We build small tractors, mowers and implements, and need a short double-acting hydraulic cylinder to steer, tilt or lift their linkages.
Our fitters pin it between two members and connect two hoses to a directional valve.

1. Supply 1,500 a year, in batches. It sells against ordinary catalogue cylinders, so cost matters more than looks.
2. The machine's relief valve is set at 207 bar. At that pressure we need at least 38 kN of push and 28 kN of pull.
3. Stroke at least 100 mm; closed pin centres no more than 330 mm. We drill our brackets to suit.
4. The base pin is 25.4 mm (1 in), between cheeks 78 mm apart.
5. The rod pin is a hardened 14.29 mm (9/16 in) pin in a fork with 26 mm between its ears. The ears are rounded at 20 mm from the pin's centre. The pins may be 8 degrees out of parallel, and this must not bend the rod.
6. There is 30 mm clear behind each pin. Between the pins, the body must pass a 70 mm gap. The ports may stand out on one side, square to the base pin, up to 55 mm from the axis.
7. Hoses have G3/8 stud ends with 12 mm of thread and seal on the port's face. The valve gives 15 l/min.
8. It must stand a stall at relief pressure at either end of its stroke, and a proof test at 310 bar.
9. It lives outdoors in mud and rain, on mineral oil, from -20 to 80 °C.
10. A farm workshop must be able to renew the seals with hand tools.
11. One fitter holds it in place while entering the pin: under 5 kg, dry.
12. The maker is a general cylinder shop with sawing, CNC turning and milling, honing, welding, painting and a test bench. Steel stockholders, foundries, forges, platers, heat treaters and seal and fittings dealers are within reach.

## Design

**Bore and rod from the two forces**

At 207 bar (20.7 N/mm²), 38 kN of push needs 1,836 mm² of piston, a bore of at least 48.4 mm. The 28 kN of pull then limits the rod.

| Option | Result | Verdict |
|---|---|---|
| 45 mm bore | 20.7 × 1,590 = 32.9 kN | too weak |
| 50.8 mm bore | 20.7 × 2,027 = 42.0 kN | chosen |
| 63 mm bore, same 4.75 mm wall | 72.5 mm outside | won't pass the 70 mm gap |
| 20 mm rod | buckles at 89 kN, 2.1 times the push | too slender; I want 3.5 |
| 25.4 mm rod | buckles at 149 kN, 3.55 times; pulls 31.5 kN | chosen |
| 30 mm rod | 20.7 × 1,320 = 27.3 kN of pull | misses the pull |

The buckling loads are Tetmajer's, A × (335 − 0.62 × 4L/d), over L = 416.5 mm, the pin distance fully out; rods this stocky yield before they reach Euler's load. A 50 mm bore would also do; 50.8 mm gives a little more margin.

**A body that opens at one end**

| Option | Size at the brief's limits | Verdict |
|---|---|---|
| Tie rods and square heads | Four M10 rods of 300 mm add 0.7 kg. A 65 × 65 × 30 mm base head, thick enough for its port, weighs 1.0 kg against 0.31 kg for a welded cap. Total about 5.8 kg | over 5 kg |
| Welded base, bolted front flange | M6 heads, 10 mm across, outside a 60.3 mm barrel make 80 mm | over 70 mm |
| Welded base, screwed gland | Flange flush with the 60.3 mm barrel | chosen |

One opening is enough to renew every seal. The gland's M54 × 1.5 thread engages over 15 mm, ten turns. At a stall fully out it carries 42 kN; with half the thread cylinder in shear, 42,000 / (0.5 × π × 53 × 15) = 34 MPa.

**Two different pins**

At the base, a 25 mm lug in the middle of the 78 mm span would bend the pin to about 430 MPa. A cross tube 76 mm long spreads the load: 42 kN × (78/4 − 76/8) = 420 N m, or 260 MPa. It needs no bush, since the bearing pressure is 42,000 / (25.4 × 75) = 22 MPa.

At the rod, a plain bore 25 mm long would need 25 × tan 8° = 3.5 mm of slack to accept the tilt. A swivel ball takes it without slack. I buy a weld-on ball end with the ball captive in its eye: 25 mm wide for the 26 mm fork, bored 14.4 mm. Its neck flattens toward the ring. At 22 mm from the centre it is 17.5 mm high, so at 8 degrees it reaches 8.75 cos 8° + 22 sin 8° = 11.7 mm. The nearer ear is at least 12.5 mm away.

**Keeping the piston seal off the port holes**

The ports are 161 mm apart, with 8 mm oil holes. At 15 l/min the oil runs at 5 m/s. The seal stops 17.8 mm short of the base hole and 14.8 mm short of the rod hole, whose edges would cut it.

At assembly the seal has to pass the rod hole. An undercut of 52 mm diameter puts the hole's edge 0.6 mm outside the bore line. It costs wall thickness, as the weak spots show.

The wall is too thin to tap: 4.75 mm is three and a half turns of G3/8. Welded bosses 17.35 mm high take the 12 mm stud.

**What stops the stroke**

- Fully in, the rod's stem meets the cap, 3 mm before the nut would. 31.5 kN on a 14 mm end is 204 MPa. The room round the nut keeps the base port open.
- Fully out, the piston meets the gland's nose. The nose is 40 mm in diameter, so oil still reaches the rod port.
- Stroke: 116 mm.

**Clamping the piston**

The piston sits on a 17 mm stem against the rod's shoulder, held by an M16 × 1.5 lock nut at 140 N m. Preload is 140 / (0.2 × 0.016) = 44 kN, above the 37 kN with which oil can pull the piston off its shoulder. But friction varies and the nut's nylon insert takes part of the torque, so the preload must be measured before release. At proof the oil reaches 56 kN and the piston can lift; the stem's 14 mm relief then sees 56,000 / 154 = 364 MPa. Normalised C45 yields at 305 MPa, so the rod must be quenched and tempered, for 430 MPa. The shoulder's face is 222 mm², so at 207 bar preload and push together give at most 81,000 / 222 = 365 MPa. That calls for a C45 piston.

**Materials and processes at 1,500 a year**

Batches of this size suit turned bar and tube; nothing here repays a casting pattern or forging die of our own.

| Piece | Material | Process | What it asks of the shape |
|---|---|---|---|
| Barrel | S355 ready-to-hone tube | turn, drill, hone | lead-in for seals, relief behind the thread |
| Base cap | S355 bar | turn, mill saddle | locating spigot, weld bevel |
| Cross tube | S355 heavy tube | turn and bore | slack for weld distortion |
| Port bosses (2) | S355 bar | turn, drill, tap in one set-up | thread right through |
| Gland | ductile iron bar | turn, mill notches | grooves that a blade can reach |
| Piston | C45 bright bar | turn | lands over 3 mm |
| Rod | C45, quenched and tempered, ground and hard chromed bar | turn the ends only | chrome-free weld end |

The iron gland guides the rod directly, over 38.5 mm of bore, which saves a bush.

**Bought parts**

- Ball end, lock nut, and R3/8 taper plugs that close the ports for shipping only.
- Polyurethane rod seal, wiper and piston seal.
- Nitrile O-rings: one seals the gland, one the stem, and one presses the piston seal outward.
- PTFE backup ring; two glass-filled nylon wear rings, which keep the piston's steel off the bore.

**Heat first, seals last**

1. Weld the bosses to the barrel, then hone it while both ends are open.
2. Weld on the cap, then the cross tube.
3. Preheat rod and ball end together, weld in several passes and cool slowly. Crack-test the weld two days later, while it is bare.
4. Wash everything. Fit the seals to gland and piston.
5. Slide the gland over the rod's inner end, wiper first; add piston and nut.
6. Push the piston into the barrel. Screw the gland home at 40 N m with a patch of low-strength thread locker.
7. Test, plug the ports and paint, with rod, wiper, ball, bores, threads and port faces masked.

**Check against the brief**

| Need | Verdict |
|---|---|
| Push 38 kN, pull 28 kN | met: 42.0 and 31.5 kN before seal drag |
| Stroke 100 mm, closed 330 mm | met: 116 and 300.5 mm |
| Pins and fork | met: 0.4 mm slack on the base pin, 0.11 mm on the rod pin |
| 8 degrees out of parallel | met, 0.8 mm clear at the neck |
| 30 mm behind each pin | met: 19.05 mm at the base, 25.5 mm at the eye |
| 70 mm gap, ports within 55 mm | met: about 62 mm over the cap weld; 46.5 mm, or 50 mm with plugs |
| G3/8, 12 mm stud, 15 l/min | met: 17.35 mm of thread under a 27.5 mm face, 5 m/s in the oil holes |
| Stall at both ends | met in the cylinder for a single stall by the sums above, with 42,000 / 707 = 59 MPa in the cap's weld and 1.28 × 31,500 / 15.95² = 158 MPa in its floor; repeated stalls and rod pin below |
| Proof at 310 bar | to be tested: with the rod fully in, the same sum gives 1.28 × 47,100 / 15.95² = 237 MPa in the cap's floor, under the 335 MPa yield of S355 this thick. A cap 3 mm thinner would see 360 MPa and rely on the cross tube behind it |
| Mud, rain, -20 to 80 °C | to be tested |
| Seals renewed by hand | to be tested: a 58–62 hook spanner and a 24 mm socket fit, but the locker must let go |
| Under 5 kg | met: barrel 1.38, rod 0.81, gland 0.58, piston 0.39, cross tube 0.37, rest about 0.9; 4.4 kg |
| Low cost | not costed: bought parts and shop time must be priced against a catalogue cylinder before release |

**Weak spots still open**

- The rod pin. In the 26 mm fork, with the ears bearing at their inner edges, it sees 42,000 × (26/4 − 25/8) / 286 = 496 MPa of bending; in a loose fit, an estimated 900 MPa. It must be hardened and closely held. How many stalls pin and eye will stand is to be tested. If either breaks, a raised linkage falls: the fitting instructions call for a pin of through-hardened 42CrMo4, at least 1,200 MPa yield, and the test must cover a machine's life of stalls. The buyer has yet to agree to that pin and to say how many stalls that is; if the test fails, pin and ball must grow.
- The barrel at the rod port. At proof, hoop stress is 181 MPa in the plain wall and 210 MPa in the undercut. Under the boss the wall is 3.15 mm, and alone would see 31 × 55.15 / 6.3 = 271 MPa. It relies on the boss and its weld for support, and the oil hole's edge concentrates the stress, so the life test must cover this spot too.
- The eye weld. It joins two hardenable steels and can't be tempered without softening the ball, so preheat and slow cooling must do the work. A crack could drop the linkage too, so one sample weld from each batch is pulled to breaking, and every weld is crack-tested two days after it cools.

**Tests that hold up release**

Six tests are still to be done before release: preload of the piston nut, proof at 310 bar, mud and rain from -20 to 80 °C, seals renewed with hand tools, a machine's life of stalls on rod pin, eye and rod port, and the first sample welds pulled to breaking.

design.py (build123d, millimetres) builds the pieces and their assembly, and ends with product, the parts list, where each made piece names the folder of its shop programs. Its other words: bodies: what moves as one, the first standing still; joins: how the copies of a body hold; joints: a tree, each at 0 in the pose drawn; after: joints that move first; holds_by: the pair that keeps a setting, or hand, or load; flexible: thin and springy; stops: copies that meet at the end of a range; order: each copy with the way it comes from, and how far; show: about six seconds of the product at work; stands: false if it is held, hung or bolted down; mounted: what a wall, door or bench holds; comes_out: pulls right out; part_of: the larger machine; yearly: how many are made in a year; spec: the ratings, loads, sizes and flows of such a product; turn: leaves its place by turning.

FILE: design.py
"""Welded double-acting hydraulic cylinder: 2 in bore, 1 in rod, cross tube at the base, ball eye on the rod."""
from math import pi, radians, tan

from build123d import *


PRESSURE = 207  # bar, working
EDGE = 0.5  # chamfer on turned edges
BEVEL = tan(radians(35))  # each flank of a weld groove

# Cross tube; the base pin stands at x = 0
TUBE_D, TUBE_L = 38.1, 76
TUBE_BORE = 25.8  # 1 1/64 in, for a 1 in pin
AXIS_Z = TUBE_L / 2

# Barrel
BARREL_D, BARREL_L, BARREL_X = 60.3, 227, 27
BORE = 50.8
ROOT_D = 52.3  # barrel and cap are bevelled down to this; the first pass melts the root face onto the spigot
BARREL_BEVEL_L = (BARREL_D - ROOT_D) / 2 * BEVEL
BAND_D, BAND_FROM, BAND_TO = 59.4, 112, 152  # shallow band, turned true to the bore; from the base end
PORTS = (21, 182)  # from the base end
SPOT_D, SPOT_DEPTH = 24, 1  # spot face that locates each boss
UNDERCUT_D, UNDERCUT_L, UNDERCUT_RAMP = 52, 9, 2.5  # takes the piston seal past the rod port's hole at assembly
OIL_HOLE = 8
THREAD_D, THREAD_PITCH, THREAD_CORE = 54, 1.5, 52.4  # M54 x 1.5 between barrel and gland
MOUTH_THREAD_L, MOUTH_RELIEF_D, MOUTH_LEAD_L = 19, 54.4, 3  # 15 degree lead-in for the seals
RELIEF_L = 3  # behind each thread

# Base cap
CAP_D, CAP_RIM_L = 58, 4  # under the welds
CAP_BACK_D, CAP_L = 42, 12  # leaves a floor of 15.95 in front of the cross tube, for proof
CAP_BEVEL_L = (CAP_D - ROOT_D) / 2 * BEVEL
SPIGOT_D, SPIGOT_L = BORE - 0.1, 8  # the gland's sealing land has this diameter too

# Port boss, tapped G3/8 (ISO 228), and its shipping plug, DIN 906 R3/8; the plug is run in lightly on sealant and holds no working pressure
BOSS_D, BOSS_L, BOSS_TOP = 28.5, 13, 46.5  # BOSS_TOP is from the barrel's axis
BOSS_NECK_D = SPOT_D - 0.2  # under the weld
BOSS_NECK_Z = -BOSS_L - (BOSS_D - BOSS_NECK_D) / 2
BOSS_H = BOSS_TOP - BARREL_D / 2 + SPOT_DEPTH
PORT_D, PORT_PITCH = 16.662, 1.337
PORT_MOUTH = 17  # ISO 1179-1: tapped right through for a 12 mm stud, whose seal lies on the face
PLUG_L, PLUG_PROUD, PLUG_HEX, PLUG_SOCKET = 10, 3.5, 8, 5
PLUG_TAPER = 1 / 16

# Gland
FLANGE_L = 7
NOTCH_W, NOTCH_DEPTH, NOTCH_ANGLE = 8, 3, 40  # square flanks for a DIN 1810 hook spanner, 58-62
NOTCHES = 2
GLAND_L, GLAND_BORE = 50, 25.5  # inside the barrel
GLAND_THREAD_L, GLAND_RELIEF_D = 18, 51.8
NOSE_D, NOSE_L = 40, 11  # lets oil past to the rod port
GLAND_GROOVE_D, GLAND_GROOVE_W, GLAND_GROOVE_Z = 45.2, 6, -35
CUP_D, CUP_H, CUP_GROOVE_W, CUP_GROOVE_Z = 31.75, 6.35, 6.8, -11  # U-cup 1 x 1 1/4 x 1/4 in
WIPER_D, WIPER_W, WIPER_Z = 33.4, 3.5, 1.5
WIPER_MOUTH, WIPER_H = 29.5, 6
WIPER_GRIP = 0.2  # the lip is this much tighter than the rod

# Piston
PISTON_D, PISTON_L, PISTON_BORE = 50.35, 32, 17.1
PISTON_BORE_EDGE = 0.3  # small, to leave the rod's shoulder its bearing face
SEAL_GROOVE_D, SEAL_GROOVE_W, SEAL_T = 41.2, 4.6, 1.9
WEAR_GROOVE_D, WEAR_GROOVE_W, WEAR_SPACING = 47.5, 6.5, 18
WEAR_T, WEAR_W, WEAR_GAP = 1.57, 6.35, 2  # 1/16 x 1/4 in strip
STEM_GROOVE_D, STEM_GROOVE_W, STEM_GROOVE_Z = 19.9, 2.5, -8
WEAR_Z = [(side * WEAR_SPACING - PISTON_L) / 2 for side in (-1, 1)]

# O-rings, bore and cord; backup ring; piston nut
GLAND_ORING, ENERGISER, STEM_ORING = (44, 3.5), (41, 3.5), (17, 1.8)
BACKUP_T, BACKUP_GAP = 1.3, 0.2
NUT_AF, NUT_HEX_H, NUT_H = 24, 14, 18  # DIN 982, tightened to 140 N m

# Rod
ROD_D, ROD_L = 25.4, 184
STEM_D, STEM_L = 17, 53  # the piston's seat
STEM_THREAD_D, STEM_PITCH, STEM_THREAD_L = 16, 1.5, 23  # M16 x 1.5: the stem O-ring passes over it untouched
STEM_RELIEF_D, STEM_LEAD_L = 14, 4.5
LEAD_L, LEAD = 2, 0.5  # lead-in for seals
TIP_D = 8  # rod and eye are bevelled down to this, and butt on it in the welding fixture
ROD_BEVEL_L = (ROD_D - TIP_D) / 2 * BEVEL

# Weld-on ball end for tractor linkages, bought with its ball swaged in
EYE_D, EYE_RIM_W, EYE_W, EYE_LIP_D = 51, 11, 17, 36
NECK_L = 28.5  # from the ball's centre to the rod's tip
# Sections of neck and weld (from the ball's centre, width, height); they flatten toward the ring, so that a fork clears them
NECK = [(NECK_L + ROD_BEVEL_L, ROD_D, ROD_D), (30, 26, 23.5), (26, 27.5, 19.5), (22, 30, 17.5), (17, 33, 12)]
SEAT_D, BALL_W = 38.1, 25
BALL_D = SEAT_D - 0.1
BALL_BORE = 14.4  # for a hardened 9/16 in pin
BALL_TILT, BALL_LEAN = 14, 5
BALL_SWING = 14  # each way from square, until a flat face is level with the lip

# Faces of the welds
CAP_WELD_L, CAP_WELD_R = 4, 7  # toe on the barrel; crown
TUBE_WELD_D, TUBE_WELD_L, TUBE_WELD_R = 34, 18.5, 20  # toe on the cross tube, from the barrel's end
PORT_WELD_D, PORT_WELD_L, PORT_WELD_R = 38, 21.5, 8  # toe on the barrel, from the boss's face
PORT_WELD_GAP = 1  # short of the boss's head

# Places along the cylinder, closed: the stem's end stands on the cap
MOUTH_X = BARREL_X + BARREL_L
SHOULDER_X = BARREL_X + SPIGOT_L + STEM_L
EYE_X = SHOULDER_X + ROD_L + NECK_L
STROKE = MOUTH_X - GLAND_L - SHOULDER_X

UP = (Align.CENTER, Align.CENTER, Align.MIN)
DOWN = (Align.CENTER, Align.CENTER, Align.MAX)
OUTWARD = (Align.MIN, Align.CENTER)


def rims(part, *diameters):
    """The circular edges of these diameters."""
    return part.edges().filter_by(GeomType.CIRCLE).filter_by(lambda e: any(abs(2 * e.radius - d) < 0.01 for d in diameters))


def make_barrel():
    r, bore, band, relief = BARREL_D / 2, BORE / 2, (BARREL_D - BAND_D) / 2, BARREL_L - MOUTH_THREAD_L
    near, far = PORTS[1] - UNDERCUT_L / 2, PORTS[1] + UNDERCUT_L / 2
    with BuildPart() as barrel:
        Cylinder(r, BARREL_L, align=UP)
        chamfer(barrel.edges().sort_by(Axis.Z)[-1], EDGE / 2)
        Hole(bore)
        with BuildSketch(Plane.XZ):  # weld bevel; band; undercut; lead-in, relief and thread at the mouth
            Polygon((ROOT_D / 2, 0), (r, 0), (r, BARREL_BEVEL_L), align=None)
            Polygon((r, BAND_FROM), (r, BAND_TO), (r - band, BAND_TO - band), (r - band, BAND_FROM + band), align=None)
            Polygon((bore, near - UNDERCUT_RAMP), (UNDERCUT_D / 2, near), (UNDERCUT_D / 2, far), (bore, far + UNDERCUT_RAMP), align=None)
            Polygon((bore, BARREL_L), (bore, relief - RELIEF_L - MOUTH_LEAD_L), (THREAD_CORE / 2, relief - RELIEF_L),
                    (MOUTH_RELIEF_D / 2, relief - RELIEF_L), (MOUTH_RELIEF_D / 2, relief), (THREAD_D / 2, relief), (THREAD_D / 2, BARREL_L), align=None)
        revolve(axis=Axis.Z, mode=Mode.SUBTRACT)
        with Locations(*[Plane.XZ.offset(r) * Pos(0, z) for z in PORTS]):  # oil holes
            CounterBoreHole(OIL_HOLE / 2, SPOT_D / 2, SPOT_DEPTH, r)
    return barrel.part


def make_base_cap():
    with BuildPart() as cap:
        with BuildSketch(Plane.XZ):  # back, rim, weld bevel, root face
            Polygon((0, -CAP_L), (CAP_BACK_D / 2, -CAP_L), (CAP_D / 2, -CAP_RIM_L), (CAP_D / 2, -CAP_BEVEL_L), (ROOT_D / 2, 0), (0, 0), align=None)
        revolve(axis=Axis.Z)
        Cylinder(SPIGOT_D / 2, SPIGOT_L, align=UP)
        chamfer(cap.edges().sort_by(Axis.Z)[-1], 2 * EDGE)
        with Locations((0, 0, -BARREL_X)):  # saddle for the cross tube
            Cylinder(TUBE_D / 2, TUBE_L, rotation=(0, 90, 0), mode=Mode.SUBTRACT)
    return cap.part


def make_cross_tube():
    with BuildPart() as tube:
        Cylinder(TUBE_D / 2, TUBE_L, align=UP)
        Hole(TUBE_BORE / 2)
        chamfer(rims(tube, TUBE_D, TUBE_BORE), EDGE)
    return tube.part


def make_port_boss():
    with BuildPart() as boss:
        with BuildSketch(Plane.XZ):  # neck and head
            Polygon((0, -BOSS_H), (BOSS_NECK_D / 2, -BOSS_H), (BOSS_NECK_D / 2, BOSS_NECK_Z), (BOSS_D / 2, -BOSS_L), (BOSS_D / 2, 0), (0, 0), align=None)
        revolve(axis=Axis.Z)
        chamfer(boss.edges().sort_by(Axis.Z)[-1], EDGE)
        CounterSinkHole(PORT_D / 2, PORT_MOUTH / 2, BOSS_H, 90)
    return boss.part


def make_gland():
    land, root = NOSE_L - GLAND_L, (THREAD_D - SPIGOT_D) / 2
    with BuildPart() as gland:
        with BuildSketch(Plane.XZ):  # nose, sealing land, thread, relief, flange
            Polygon((0, -GLAND_L), (NOSE_D / 2, -GLAND_L), (NOSE_D / 2, land), (SPIGOT_D / 2 - LEAD, land), (SPIGOT_D / 2, land + LEAD_L),
                    (SPIGOT_D / 2, -GLAND_THREAD_L - root), (THREAD_D / 2, -GLAND_THREAD_L), (THREAD_D / 2, -RELIEF_L),
                    (GLAND_RELIEF_D / 2, -RELIEF_L), (GLAND_RELIEF_D / 2, 0), (BARREL_D / 2, 0), (BARREL_D / 2, FLANGE_L), (0, FLANGE_L), align=None)
        revolve(axis=Axis.Z)
        Hole(GLAND_BORE / 2)
        chamfer(rims(gland, BARREL_D) + gland.edges().group_by(Axis.Z)[0], EDGE)
        with Locations((0, 0, FLANGE_L)):
            Hole(WIPER_MOUTH / 2, FLANGE_L - WIPER_Z)
        with BuildSketch(Plane.XZ):  # grooves for O-ring, rod seal and wiper
            with Locations((GLAND_GROOVE_D / 2, GLAND_GROOVE_Z)):
                Rectangle(BORE / 2, GLAND_GROOVE_W, align=Align.MIN)
            with Locations((0, CUP_GROOVE_Z)):
                Rectangle(CUP_D / 2, CUP_GROOVE_W, align=Align.MIN)
            with Locations((0, WIPER_Z)):
                Rectangle(WIPER_D / 2, WIPER_W, align=Align.MIN)
        revolve(axis=Axis.Z, mode=Mode.SUBTRACT)
        with BuildSketch():
            with PolarLocations(BARREL_D / 2 - NOTCH_DEPTH, NOTCHES):
                Rectangle(NOTCH_W, NOTCH_W, align=OUTWARD)
        extrude(amount=FLANGE_L, mode=Mode.SUBTRACT)
    return gland.part


def make_piston():
    with BuildPart() as piston:
        Cylinder(PISTON_D / 2, PISTON_L, align=DOWN)
        Hole(PISTON_BORE / 2)
        chamfer(rims(piston, PISTON_D), EDGE)
        chamfer(rims(piston, PISTON_BORE), PISTON_BORE_EDGE)
        with BuildSketch(Plane.XZ):  # grooves for seal, wear rings and stem O-ring
            with Locations((SEAL_GROOVE_D / 2, -PISTON_L / 2)):
                Rectangle(BORE / 2, SEAL_GROOVE_W, align=OUTWARD)
            with Locations(*[(WEAR_GROOVE_D / 2, z) for z in WEAR_Z]):
                Rectangle(BORE / 2, WEAR_GROOVE_W, align=OUTWARD)
            with Locations((0, STEM_GROOVE_Z)):
                Rectangle(STEM_GROOVE_D / 2, STEM_GROOVE_W, align=OUTWARD)
        revolve(axis=Axis.Z, mode=Mode.SUBTRACT)
    return piston.part


def make_rod():
    r, thread, root = ROD_D / 2, STEM_THREAD_D / 2, (STEM_THREAD_D - STEM_RELIEF_D) / 2
    relief = STEM_THREAD_L - STEM_L
    with BuildPart() as rod:
        with BuildSketch(Plane.XZ):  # thread, relief, piston seat, shoulder, lead-in, shank, weld bevel
            Polygon((0, -STEM_L), (thread - root, -STEM_L), (thread, root - STEM_L), (thread, relief - root), (thread - root, relief),
                    (thread - root, relief + RELIEF_L), (STEM_D / 2, relief + RELIEF_L + STEM_LEAD_L), (STEM_D / 2, 0),
                    (r - LEAD, 0), (r, LEAD_L), (r, ROD_L - ROD_BEVEL_L), (TIP_D / 2, ROD_L), (0, ROD_L), align=None)
        revolve(axis=Axis.Z)
    return rod.part


def make_neck():
    """The eye's neck together with its weld; it points to -x."""
    with BuildPart() as neck:
        for back, width, height in NECK:
            with BuildSketch(Plane.YZ.offset(-back)):
                Ellipse(width / 2, height / 2)
        loft()
    return neck.part


def make_eye():
    with BuildPart() as eye:
        add(make_neck())
        with Locations(Plane.YZ.offset(-NECK_L)):  # weld bevel
            Cone(TIP_D / 2, TIP_D / 2 + NECK_L / BEVEL, NECK_L, align=UP, mode=Mode.INTERSECT)
        with BuildSketch(Plane.XZ):  # ring
            Polygon((0, 0), (EYE_D / 2, 0), (EYE_D / 2, EYE_RIM_W / 2), (EYE_LIP_D / 2, EYE_W / 2), (0, EYE_W / 2), align=None)
            mirror(about=Plane.XZ)
        revolve(axis=Axis.Z)
        Sphere(SEAT_D / 2, mode=Mode.SUBTRACT)
    return eye.part


def make_ball():
    with BuildPart() as ball:
        Sphere(BALL_D / 2)
        Cylinder(BALL_D, BALL_W, mode=Mode.INTERSECT)
        Hole(BALL_BORE / 2)
        chamfer(rims(ball, BALL_BORE), EDGE)
    return ball.part


def make_cap_weld():
    start, end = (BARREL_D / 2, CAP_WELD_L), (CAP_D / 2, -CAP_RIM_L)
    with BuildPart() as weld:
        with BuildSketch(Plane.XZ):  # fills the groove between barrel and cap
            with BuildLine():
                Polyline(end, (CAP_D / 2, -CAP_BEVEL_L), (ROOT_D / 2, 0), (BARREL_D / 2, BARREL_BEVEL_L), start)
                RadiusArc(start, end, CAP_WELD_R)
            make_face()
        revolve(axis=Axis.Z)
    return weld.part


def make_tube_weld():
    start, end = (CAP_D / 2, -CAP_RIM_L), (TUBE_WELD_D / 2, -TUBE_WELD_L)
    with BuildPart() as weld:
        with BuildSketch(Plane.XZ):  # on the cap's back
            with BuildLine():
                Polyline(end, (0, -TUBE_WELD_L), (0, -CAP_L), (CAP_BACK_D / 2, -CAP_L), start)
                RadiusArc(start, end, TUBE_WELD_R)
            make_face()
        revolve(axis=Axis.Z)
        with Locations((0, 0, -BARREL_X)):
            Cylinder(TUBE_D / 2, TUBE_L, rotation=(0, 90, 0), mode=Mode.SUBTRACT)
    return weld.part


def make_port_weld():
    start, end = (BOSS_D / 2 - PORT_WELD_GAP, -BOSS_L - PORT_WELD_GAP), (PORT_WELD_D / 2, -PORT_WELD_L)
    with BuildPart() as weld:
        with BuildSketch(Plane.XZ):  # round the boss's neck
            with BuildLine():
                Polyline(end, (PORT_WELD_D / 2, -BOSS_TOP), (BOSS_NECK_D / 2, -BOSS_TOP), (BOSS_NECK_D / 2, BOSS_NECK_Z), start)
                RadiusArc(start, end, PORT_WELD_R)
            make_face()
        revolve(axis=Axis.Z)
        with Locations((0, 0, -BOSS_TOP)):
            Cylinder(BARREL_D / 2, 2 * PORT_WELD_D, rotation=(0, 90, 0), mode=Mode.SUBTRACT)
    return weld.part


def make_eye_weld():
    with BuildPart() as weld:
        with BuildSketch():  # fills the groove between rod and eye
            with Locations((-NECK_L, TIP_D / 2)):
                Polygon((0, 0), (ROD_D * BEVEL, ROD_D), (-ROD_D * BEVEL, ROD_D), align=None)
        revolve(axis=Axis.X)
        add(make_neck(), mode=Mode.INTERSECT)
        Cylinder(EYE_D / 2, EYE_RIM_W, mode=Mode.SUBTRACT)
    return weld.part


def make_port_plug():
    with BuildPart() as plug:
        Cone(PORT_D / 2 - PLUG_TAPER * PLUG_L / 4, PORT_D / 2 + PLUG_TAPER * PLUG_L / 4, PLUG_L, align=DOWN)
        chamfer(plug.edges().filter_by(GeomType.CIRCLE), 0.6 * PORT_PITCH)
        with BuildSketch():
            RegularPolygon(PLUG_HEX / 2, 6, major_radius=False)
        extrude(amount=-PLUG_SOCKET, mode=Mode.SUBTRACT)
        Cone(PLUG_HEX / 2, PLUG_HEX / 2 + 2 * EDGE, 2 * EDGE, align=DOWN, mode=Mode.SUBTRACT)
    return plug.part


def make_piston_nut():
    with BuildPart() as nut:
        with BuildSketch():
            RegularPolygon(NUT_AF / 2, 6, major_radius=False)
        extrude(amount=-NUT_HEX_H)
        Cylinder(NUT_AF / 2 - EDGE, NUT_H, align=DOWN)  # collar round the nylon insert
        fillet(nut.edges().sort_by(Axis.Z)[0], 4 * EDGE)
        Hole(STEM_THREAD_D / 2)
    return nut.part


def make_rod_seal():
    r, w = ROD_D / 2, (CUP_D - ROD_D) / 2
    section = [(0.07, 0), (0.05, 0.4), (-0.1, 0.85), (0.05, 1), (0.3, 1), (0.5, 0.55), (0.7, 1), (0.95, 1), (1.1, 0.85), (0.95, 0.4), (0.93, 0)]
    with BuildPart() as seal:
        with BuildSketch(Plane.XZ):  # heel on z = 0; the lips face the oil and press on rod and groove
            Polygon(*[(r + u * w, -v * CUP_H) for u, v in section], align=None)
        revolve(axis=Axis.Z)
    return seal.part


def make_wiper():
    r = ROD_D / 2
    with BuildPart() as wiper:
        with BuildSketch(Plane.XZ):
            Polygon((r + 2 * EDGE, 0), (WIPER_D / 2, 0), (WIPER_D / 2, WIPER_W), (WIPER_MOUTH / 2, WIPER_W), (WIPER_MOUTH / 2 - EDGE, WIPER_H - 2 * EDGE),
                    (r + EDGE, WIPER_H), (r - WIPER_GRIP, WIPER_H), (r, WIPER_H - 2 * EDGE), (r + 2 * EDGE, WIPER_W), align=None)
        revolve(axis=Axis.Z)
    return wiper.part


def make_ring(outside, inside, width, gap=0):
    with BuildPart() as ring:
        Cylinder(outside / 2, width)
        Hole(inside / 2)
        if gap:
            Box(outside, gap, width, align=(Align.MIN, Align.CENTER, Align.CENTER), mode=Mode.SUBTRACT)
    return ring.part


def make_o_ring(bore, cord):
    with BuildPart() as ring:
        Torus((bore + cord) / 2, cord / 2)
    return ring.part


def along(x):
    """On the cylinder's axis, with the piece's z toward the eye."""
    return Location((x, 0, AXIS_Z), (0, 90, 0))


def on_port(z, out=0):
    return Location((BARREL_X + z, -BOSS_TOP - out, AXIS_Z), (90, 0, 0))

if __name__ == "__main__":
    boss, plug, port_weld = make_port_boss(), make_port_plug(), make_port_weld()
    wear_ring = make_ring(WEAR_GROOVE_D + 2 * WEAR_T, WEAR_GROOVE_D, WEAR_W, WEAR_GAP)
    groove_end, piston_x = MOUTH_X + GLAND_GROOVE_Z + GLAND_GROOVE_W, SHOULDER_X - PISTON_L / 2
    assembly = Compound(children=[
        along(BARREL_X) * make_barrel(),  # Barrel-1
        along(BARREL_X) * make_base_cap(),  # Base cap-1
        Location((0, 0, 0)) * make_cross_tube(),  # Cross tube-1
        *[on_port(z) * boss for z in PORTS],  # Port boss
        *[on_port(z, PLUG_PROUD) * plug for z in PORTS],  # Port plug
        along(MOUTH_X) * Rot(0, 0, NOTCH_ANGLE) * make_gland(),  # Gland-1
        along(groove_end - (GLAND_GROOVE_W + BACKUP_T) / 2) * make_o_ring(*GLAND_ORING),  # Gland O-ring-1
        along(groove_end - BACKUP_T / 2) * make_ring(BORE, GLAND_GROOVE_D, BACKUP_T, BACKUP_GAP),  # Backup ring-1
        along(MOUTH_X + CUP_GROOVE_Z + CUP_GROOVE_W) * make_rod_seal(),  # Rod seal-1
        along(MOUTH_X + WIPER_Z) * make_wiper(),  # Wiper-1
        along(SHOULDER_X) * make_rod(),  # Rod-1
        along(SHOULDER_X) * make_piston(),  # Piston-1
        along(SHOULDER_X + STEM_GROOVE_Z) * make_o_ring(*STEM_ORING),  # Stem O-ring-1
        along(piston_x) * make_o_ring(*ENERGISER),  # Energiser-1
        along(piston_x) * make_ring(BORE, BORE - 2 * SEAL_T, SEAL_GROOVE_W - 0.2),  # Piston seal-1
        *[along(SHOULDER_X + z) * wear_ring for z in WEAR_Z],  # Wear ring
        along(SHOULDER_X - PISTON_L) * make_piston_nut(),  # Piston nut-1
        Location((EYE_X, 0, AXIS_Z)) * make_eye(),  # Eye-1
        Location((EYE_X, 0, AXIS_Z), (-BALL_LEAN, -BALL_TILT, 0)) * make_ball(),  # Ball-1
        along(BARREL_X) * make_cap_weld(),  # Cap weld-1
        along(BARREL_X) * make_tube_weld(),  # Tube weld-1
        *[on_port(z) * port_weld for z in PORTS],  # Port weld
        Location((EYE_X, 0, AXIS_Z)) * make_eye_weld(),  # Eye weld-1
    ])


def thread(male, d, pitch, start, end):
    return [{"male": male, "d": d, "pitch": pitch, "from": [0, 0, start], "to": [0, 0, end]}]


def o_ring(size):
    return {"bought": "ORING {}x{}".format(*size), "material": "rubber NBR", "finish": "black rubber"}


def put(*copies, way=(1, 0, 0), travel=40):
    return {"put": list(copies), "from": way, "travel": travel}


def lay(*welds):
    """Weld metal runs molten into its joint."""
    return {"put": list(welds), "in_place": "poured"}

STEEL, BLACK = "structural steel S355", "gloss black paint"
BALL_END = f"weld-on ball end, forged and tempered eye {EYE_D}, hardened ball {BALL_W} wide, bore {BALL_BORE}"
WELD_METAL = {"bought": "MIG filler wire ER70S-6, as deposited", "material": STEEL, "finish": BLACK}  # the welder lays it in the joint
WELDS = {"Cap weld-1": ("Base cap-1", "Barrel-1"), "Tube weld-1": ("Cross tube-1", "Base cap-1"), "Eye weld-1": ("Eye-1", "Rod-1"),
         "Port weld-1": ("Port boss-1", "Barrel-1"), "Port weld-2": ("Port boss-2", "Barrel-1")}
PUSH = PRESSURE / 10 * pi / 4 * BORE**2
PULL = PRESSURE / 10 * pi / 4 * (BORE**2 - ROD_D**2)
BACK, PORT_SIDE = (-1, 0, 0), (0, -1, 0)
UNSCREWED = 16 * 360
PLUGS_OUT = {"base plug": UNSCREWED, "rod plug": UNSCREWED}

product = {
    "name": "Welded hydraulic cylinder with ball eye",
    "yearly": 1500,
    "part_of": "tractor or implement linkage",
    "stands": False,
    "mounted": ["Cross tube-1"],  # it swings on the machine's pin, and a second pin goes through the ball
    "pieces": {  # paint is on the outside only; bores, threads, port faces and the rod's stem are bare
        "Barrel": {"folder": "barrel", "material": STEEL, "finish": BLACK, "threads": thread(False, THREAD_D, THREAD_PITCH, BARREL_L, BARREL_L - MOUTH_THREAD_L)},
        "Base cap": {"folder": "base_cap", "material": STEEL, "finish": BLACK},
        "Cross tube": {"folder": "cross_tube", "material": STEEL, "finish": BLACK},
        "Port boss": {"folder": "port_boss", "material": STEEL, "finish": BLACK, "threads": thread(False, PORT_D, PORT_PITCH, 0, -BOSS_H)},
        "Gland": {"folder": "gland", "material": "ductile iron", "finish": BLACK, "threads": thread(True, THREAD_D, THREAD_PITCH, -GLAND_THREAD_L, -RELIEF_L)},
        "Piston": {"folder": "piston", "material": "steel C45", "finish": "steel"},
        "Rod": {"folder": "rod", "material": "steel C45", "finish": "chrome", "threads": thread(True, STEM_THREAD_D, STEM_PITCH, -STEM_L, STEM_THREAD_L - STEM_L)},
        "Eye": {"bought": BALL_END, "material": "alloy steel 42CrMo4", "finish": BLACK},
        "Ball": {"bought": BALL_END, "material": "bearing steel 100Cr6", "finish": "steel"},
        "Cap weld": WELD_METAL,
        "Tube weld": WELD_METAL,
        "Port weld": WELD_METAL,
        "Eye weld": WELD_METAL,
        "Port plug": {"bought": "taper screw plug DIN906 R3/8, steel, hexagon socket 8", "material": "mild steel S235", "finish": BLACK, "grams": 13.6,
                      "threads": thread(True, PORT_D, PORT_PITCH, 0, -PLUG_L)},
        "Piston nut": {"bought": "nylon-insert lock nut DIN 982 M16x1.5, class 8", "material": "steel", "finish": "zinc steel", "grams": 37,
                       "threads": thread(False, STEM_THREAD_D, STEM_PITCH, 0, -NUT_H)},
        "Rod seal": {"bought": "hydraulic rod seal 25.4 x 31.75 x 6.35, polyurethane u-cup, 400 bar", "material": "TPU", "finish": "blue", "grams": 3},
        "Wiper": {"bought": "snap-in rod wiper for a 1 in rod, polyurethane", "material": "TPU", "finish": "grey rubber", "grams": 2},
        "Piston seal": {"bought": "double-acting piston seal ring for a 2 in bore, polyurethane, 400 bar", "material": "TPU", "finish": "red", "grams": 2},
        "Wear ring": {"bought": "split wear ring 2 x 1/4 x 1/16 in", "material": "PA6-GF30", "finish": "black plastic", "grams": 2, "flexible": True},
        "Backup ring": {"bought": "split backup ring for an O-ring 44 x 3.5", "material": "PTFE", "finish": "white plastic", "grams": 1, "flexible": True},
        "Gland O-ring": o_ring(GLAND_ORING),
        "Energiser": o_ring(ENERGISER),
        "Stem O-ring": o_ring(STEM_ORING),
    },
    "bodies": {
        "barrel": ["Barrel-1"],
        "rod": ["Rod-1", "Eye-1", "Eye weld-1", "Piston-1", "Piston nut-1", "Stem O-ring-1", "Energiser-1", "Piston seal-1", "Wear ring-1", "Wear ring-2"],
        "ball": ["Ball-1"],
        "base plug": ["Port plug-1"],
        "rod plug": ["Port plug-2"],
    },
    "joins": [  # the welds are MIG, all round; eye and rod are preheated together, welded in several passes and cooled slowly
        *[[a, b, "weld"] for a, b in WELDS.values()],
        *[[metal, copy, "weld"] for metal, pair in WELDS.items() for copy in pair],
        ["Gland-1", "Barrel-1", "glue"],  # 40 N m, with a 10 x 10 patch of low-strength locker on the M54 thread, which carries the load
    ],
    "joints": [
        *[{"name": name, "type": "screw", "on": "barrel", "moves": name, "at": [BARREL_X + z, -BOSS_TOP, AXIS_Z], "axis": PORT_SIDE,
           "pitch": PORT_PITCH, "range": [0, UNSCREWED], "comes_out": True} for name, z in zip(PLUGS_OUT, PORTS)],
        {"name": "stroke", "type": "turn-slide", "on": "barrel", "moves": "rod", "at": [MOUTH_X, 0, AXIS_Z], "axis": [1, 0, 0], "range": [0, STROKE],
         "holds_by": "load", "after": PLUGS_OUT},  # oil moves and holds it; hoses, valve and relief valve are the machine's
        # the ball turns all round and has no stop of its own: the machine's pin and fork end its swing
        {"name": "swivel", "type": "ball", "on": "rod", "moves": "ball", "at": [EYE_X, 0, AXIS_Z], "axis": [0, 0, 1],
         "range": {"tilt": [BALL_TILT - BALL_SWING, BALL_TILT + BALL_SWING], "lean": [-BALL_LEAN - BALL_SWING, -BALL_LEAN + BALL_SWING], "turn": [-180, 180]}},
    ],
    "stops": [
        {"joint": "stroke.slide", "at": 0, "between": ["Rod-1", "Base cap-1"]},
        {"joint": "stroke.slide", "at": STROKE, "between": ["Piston-1", "Gland-1"]},
    ],
    "order": [
        {"put": ["Barrel-1"]},
        put("Port boss-1", "Port boss-2", way=PORT_SIDE),
        lay("Port weld-1", "Port weld-2"),  # the bore is honed now, while both its ends are open
        put("Base cap-1", way=BACK),
        lay("Cap weld-1"),
        put("Cross tube-1", way=BACK),
        lay("Tube weld-1"),
        # seals are folded or stretched into their grooves, and split rings are sprung open
        {"group": "gland", "steps": [{"put": ["Gland-1"]}, put("Rod seal-1"), put("Wiper-1"), put("Backup ring-1", way=BACK), put("Gland O-ring-1", way=BACK)]},
        {"group": "piston", "steps": [{"put": ["Piston-1"]}, put("Stem O-ring-1"), put("Energiser-1"), put("Piston seal-1"), put("Wear ring-1", way=BACK), put("Wear ring-2")]},
        {"group": "rod", "steps": [{"put": ["Rod-1"]}, put("Eye-1", "Ball-1"), lay("Eye weld-1"), put("@gland", way=BACK, travel=240),
                                   put("@piston", way=BACK, travel=70), put("Piston nut-1", way=BACK)]},
        put("@rod", travel=240),  # the piston is pushed in first; the gland is then screwed home on its own
        put("Port plug-1", "Port plug-2", way=PORT_SIDE),
    ],
    "show": [
        {"move": PLUGS_OUT, "seconds": 1},
        {"move": {"stroke.slide": STROKE}, "seconds": 2},
        {"move": {"swivel.tilt": BALL_TILT + BALL_SWING}, "seconds": 0.6},
        {"move": {"swivel.tilt": 0}, "seconds": 0.6},
        {"move": {"stroke.slide": 0}, "seconds": 1.6},
    ],
    "spec": {
        "size": [EYE_X + (EYE_D + TUBE_D) / 2, None, TUBE_L],
        "grams": 4400,
        "mates": [["Port boss-1", "G3/8"], ["Port boss-2", "G3/8"]],
        "loads": [{"in": "Barrel-1", "bar": PRESSURE}, {"on": "Ball-1", "newtons": PUSH, "way": BACK}, {"on": "Ball-1", "newtons": PULL, "way": [1, 0, 0]}],
        "flows": [{"of": "hydraulic oil", "bar": PRESSURE, "in": [BARREL_X + z, 10 - BOSS_TOP, AXIS_Z], "out": [BARREL_X + z, 2 - BORE / 2, AXIS_Z], "bore": 6} for z in PORTS],
    },
}
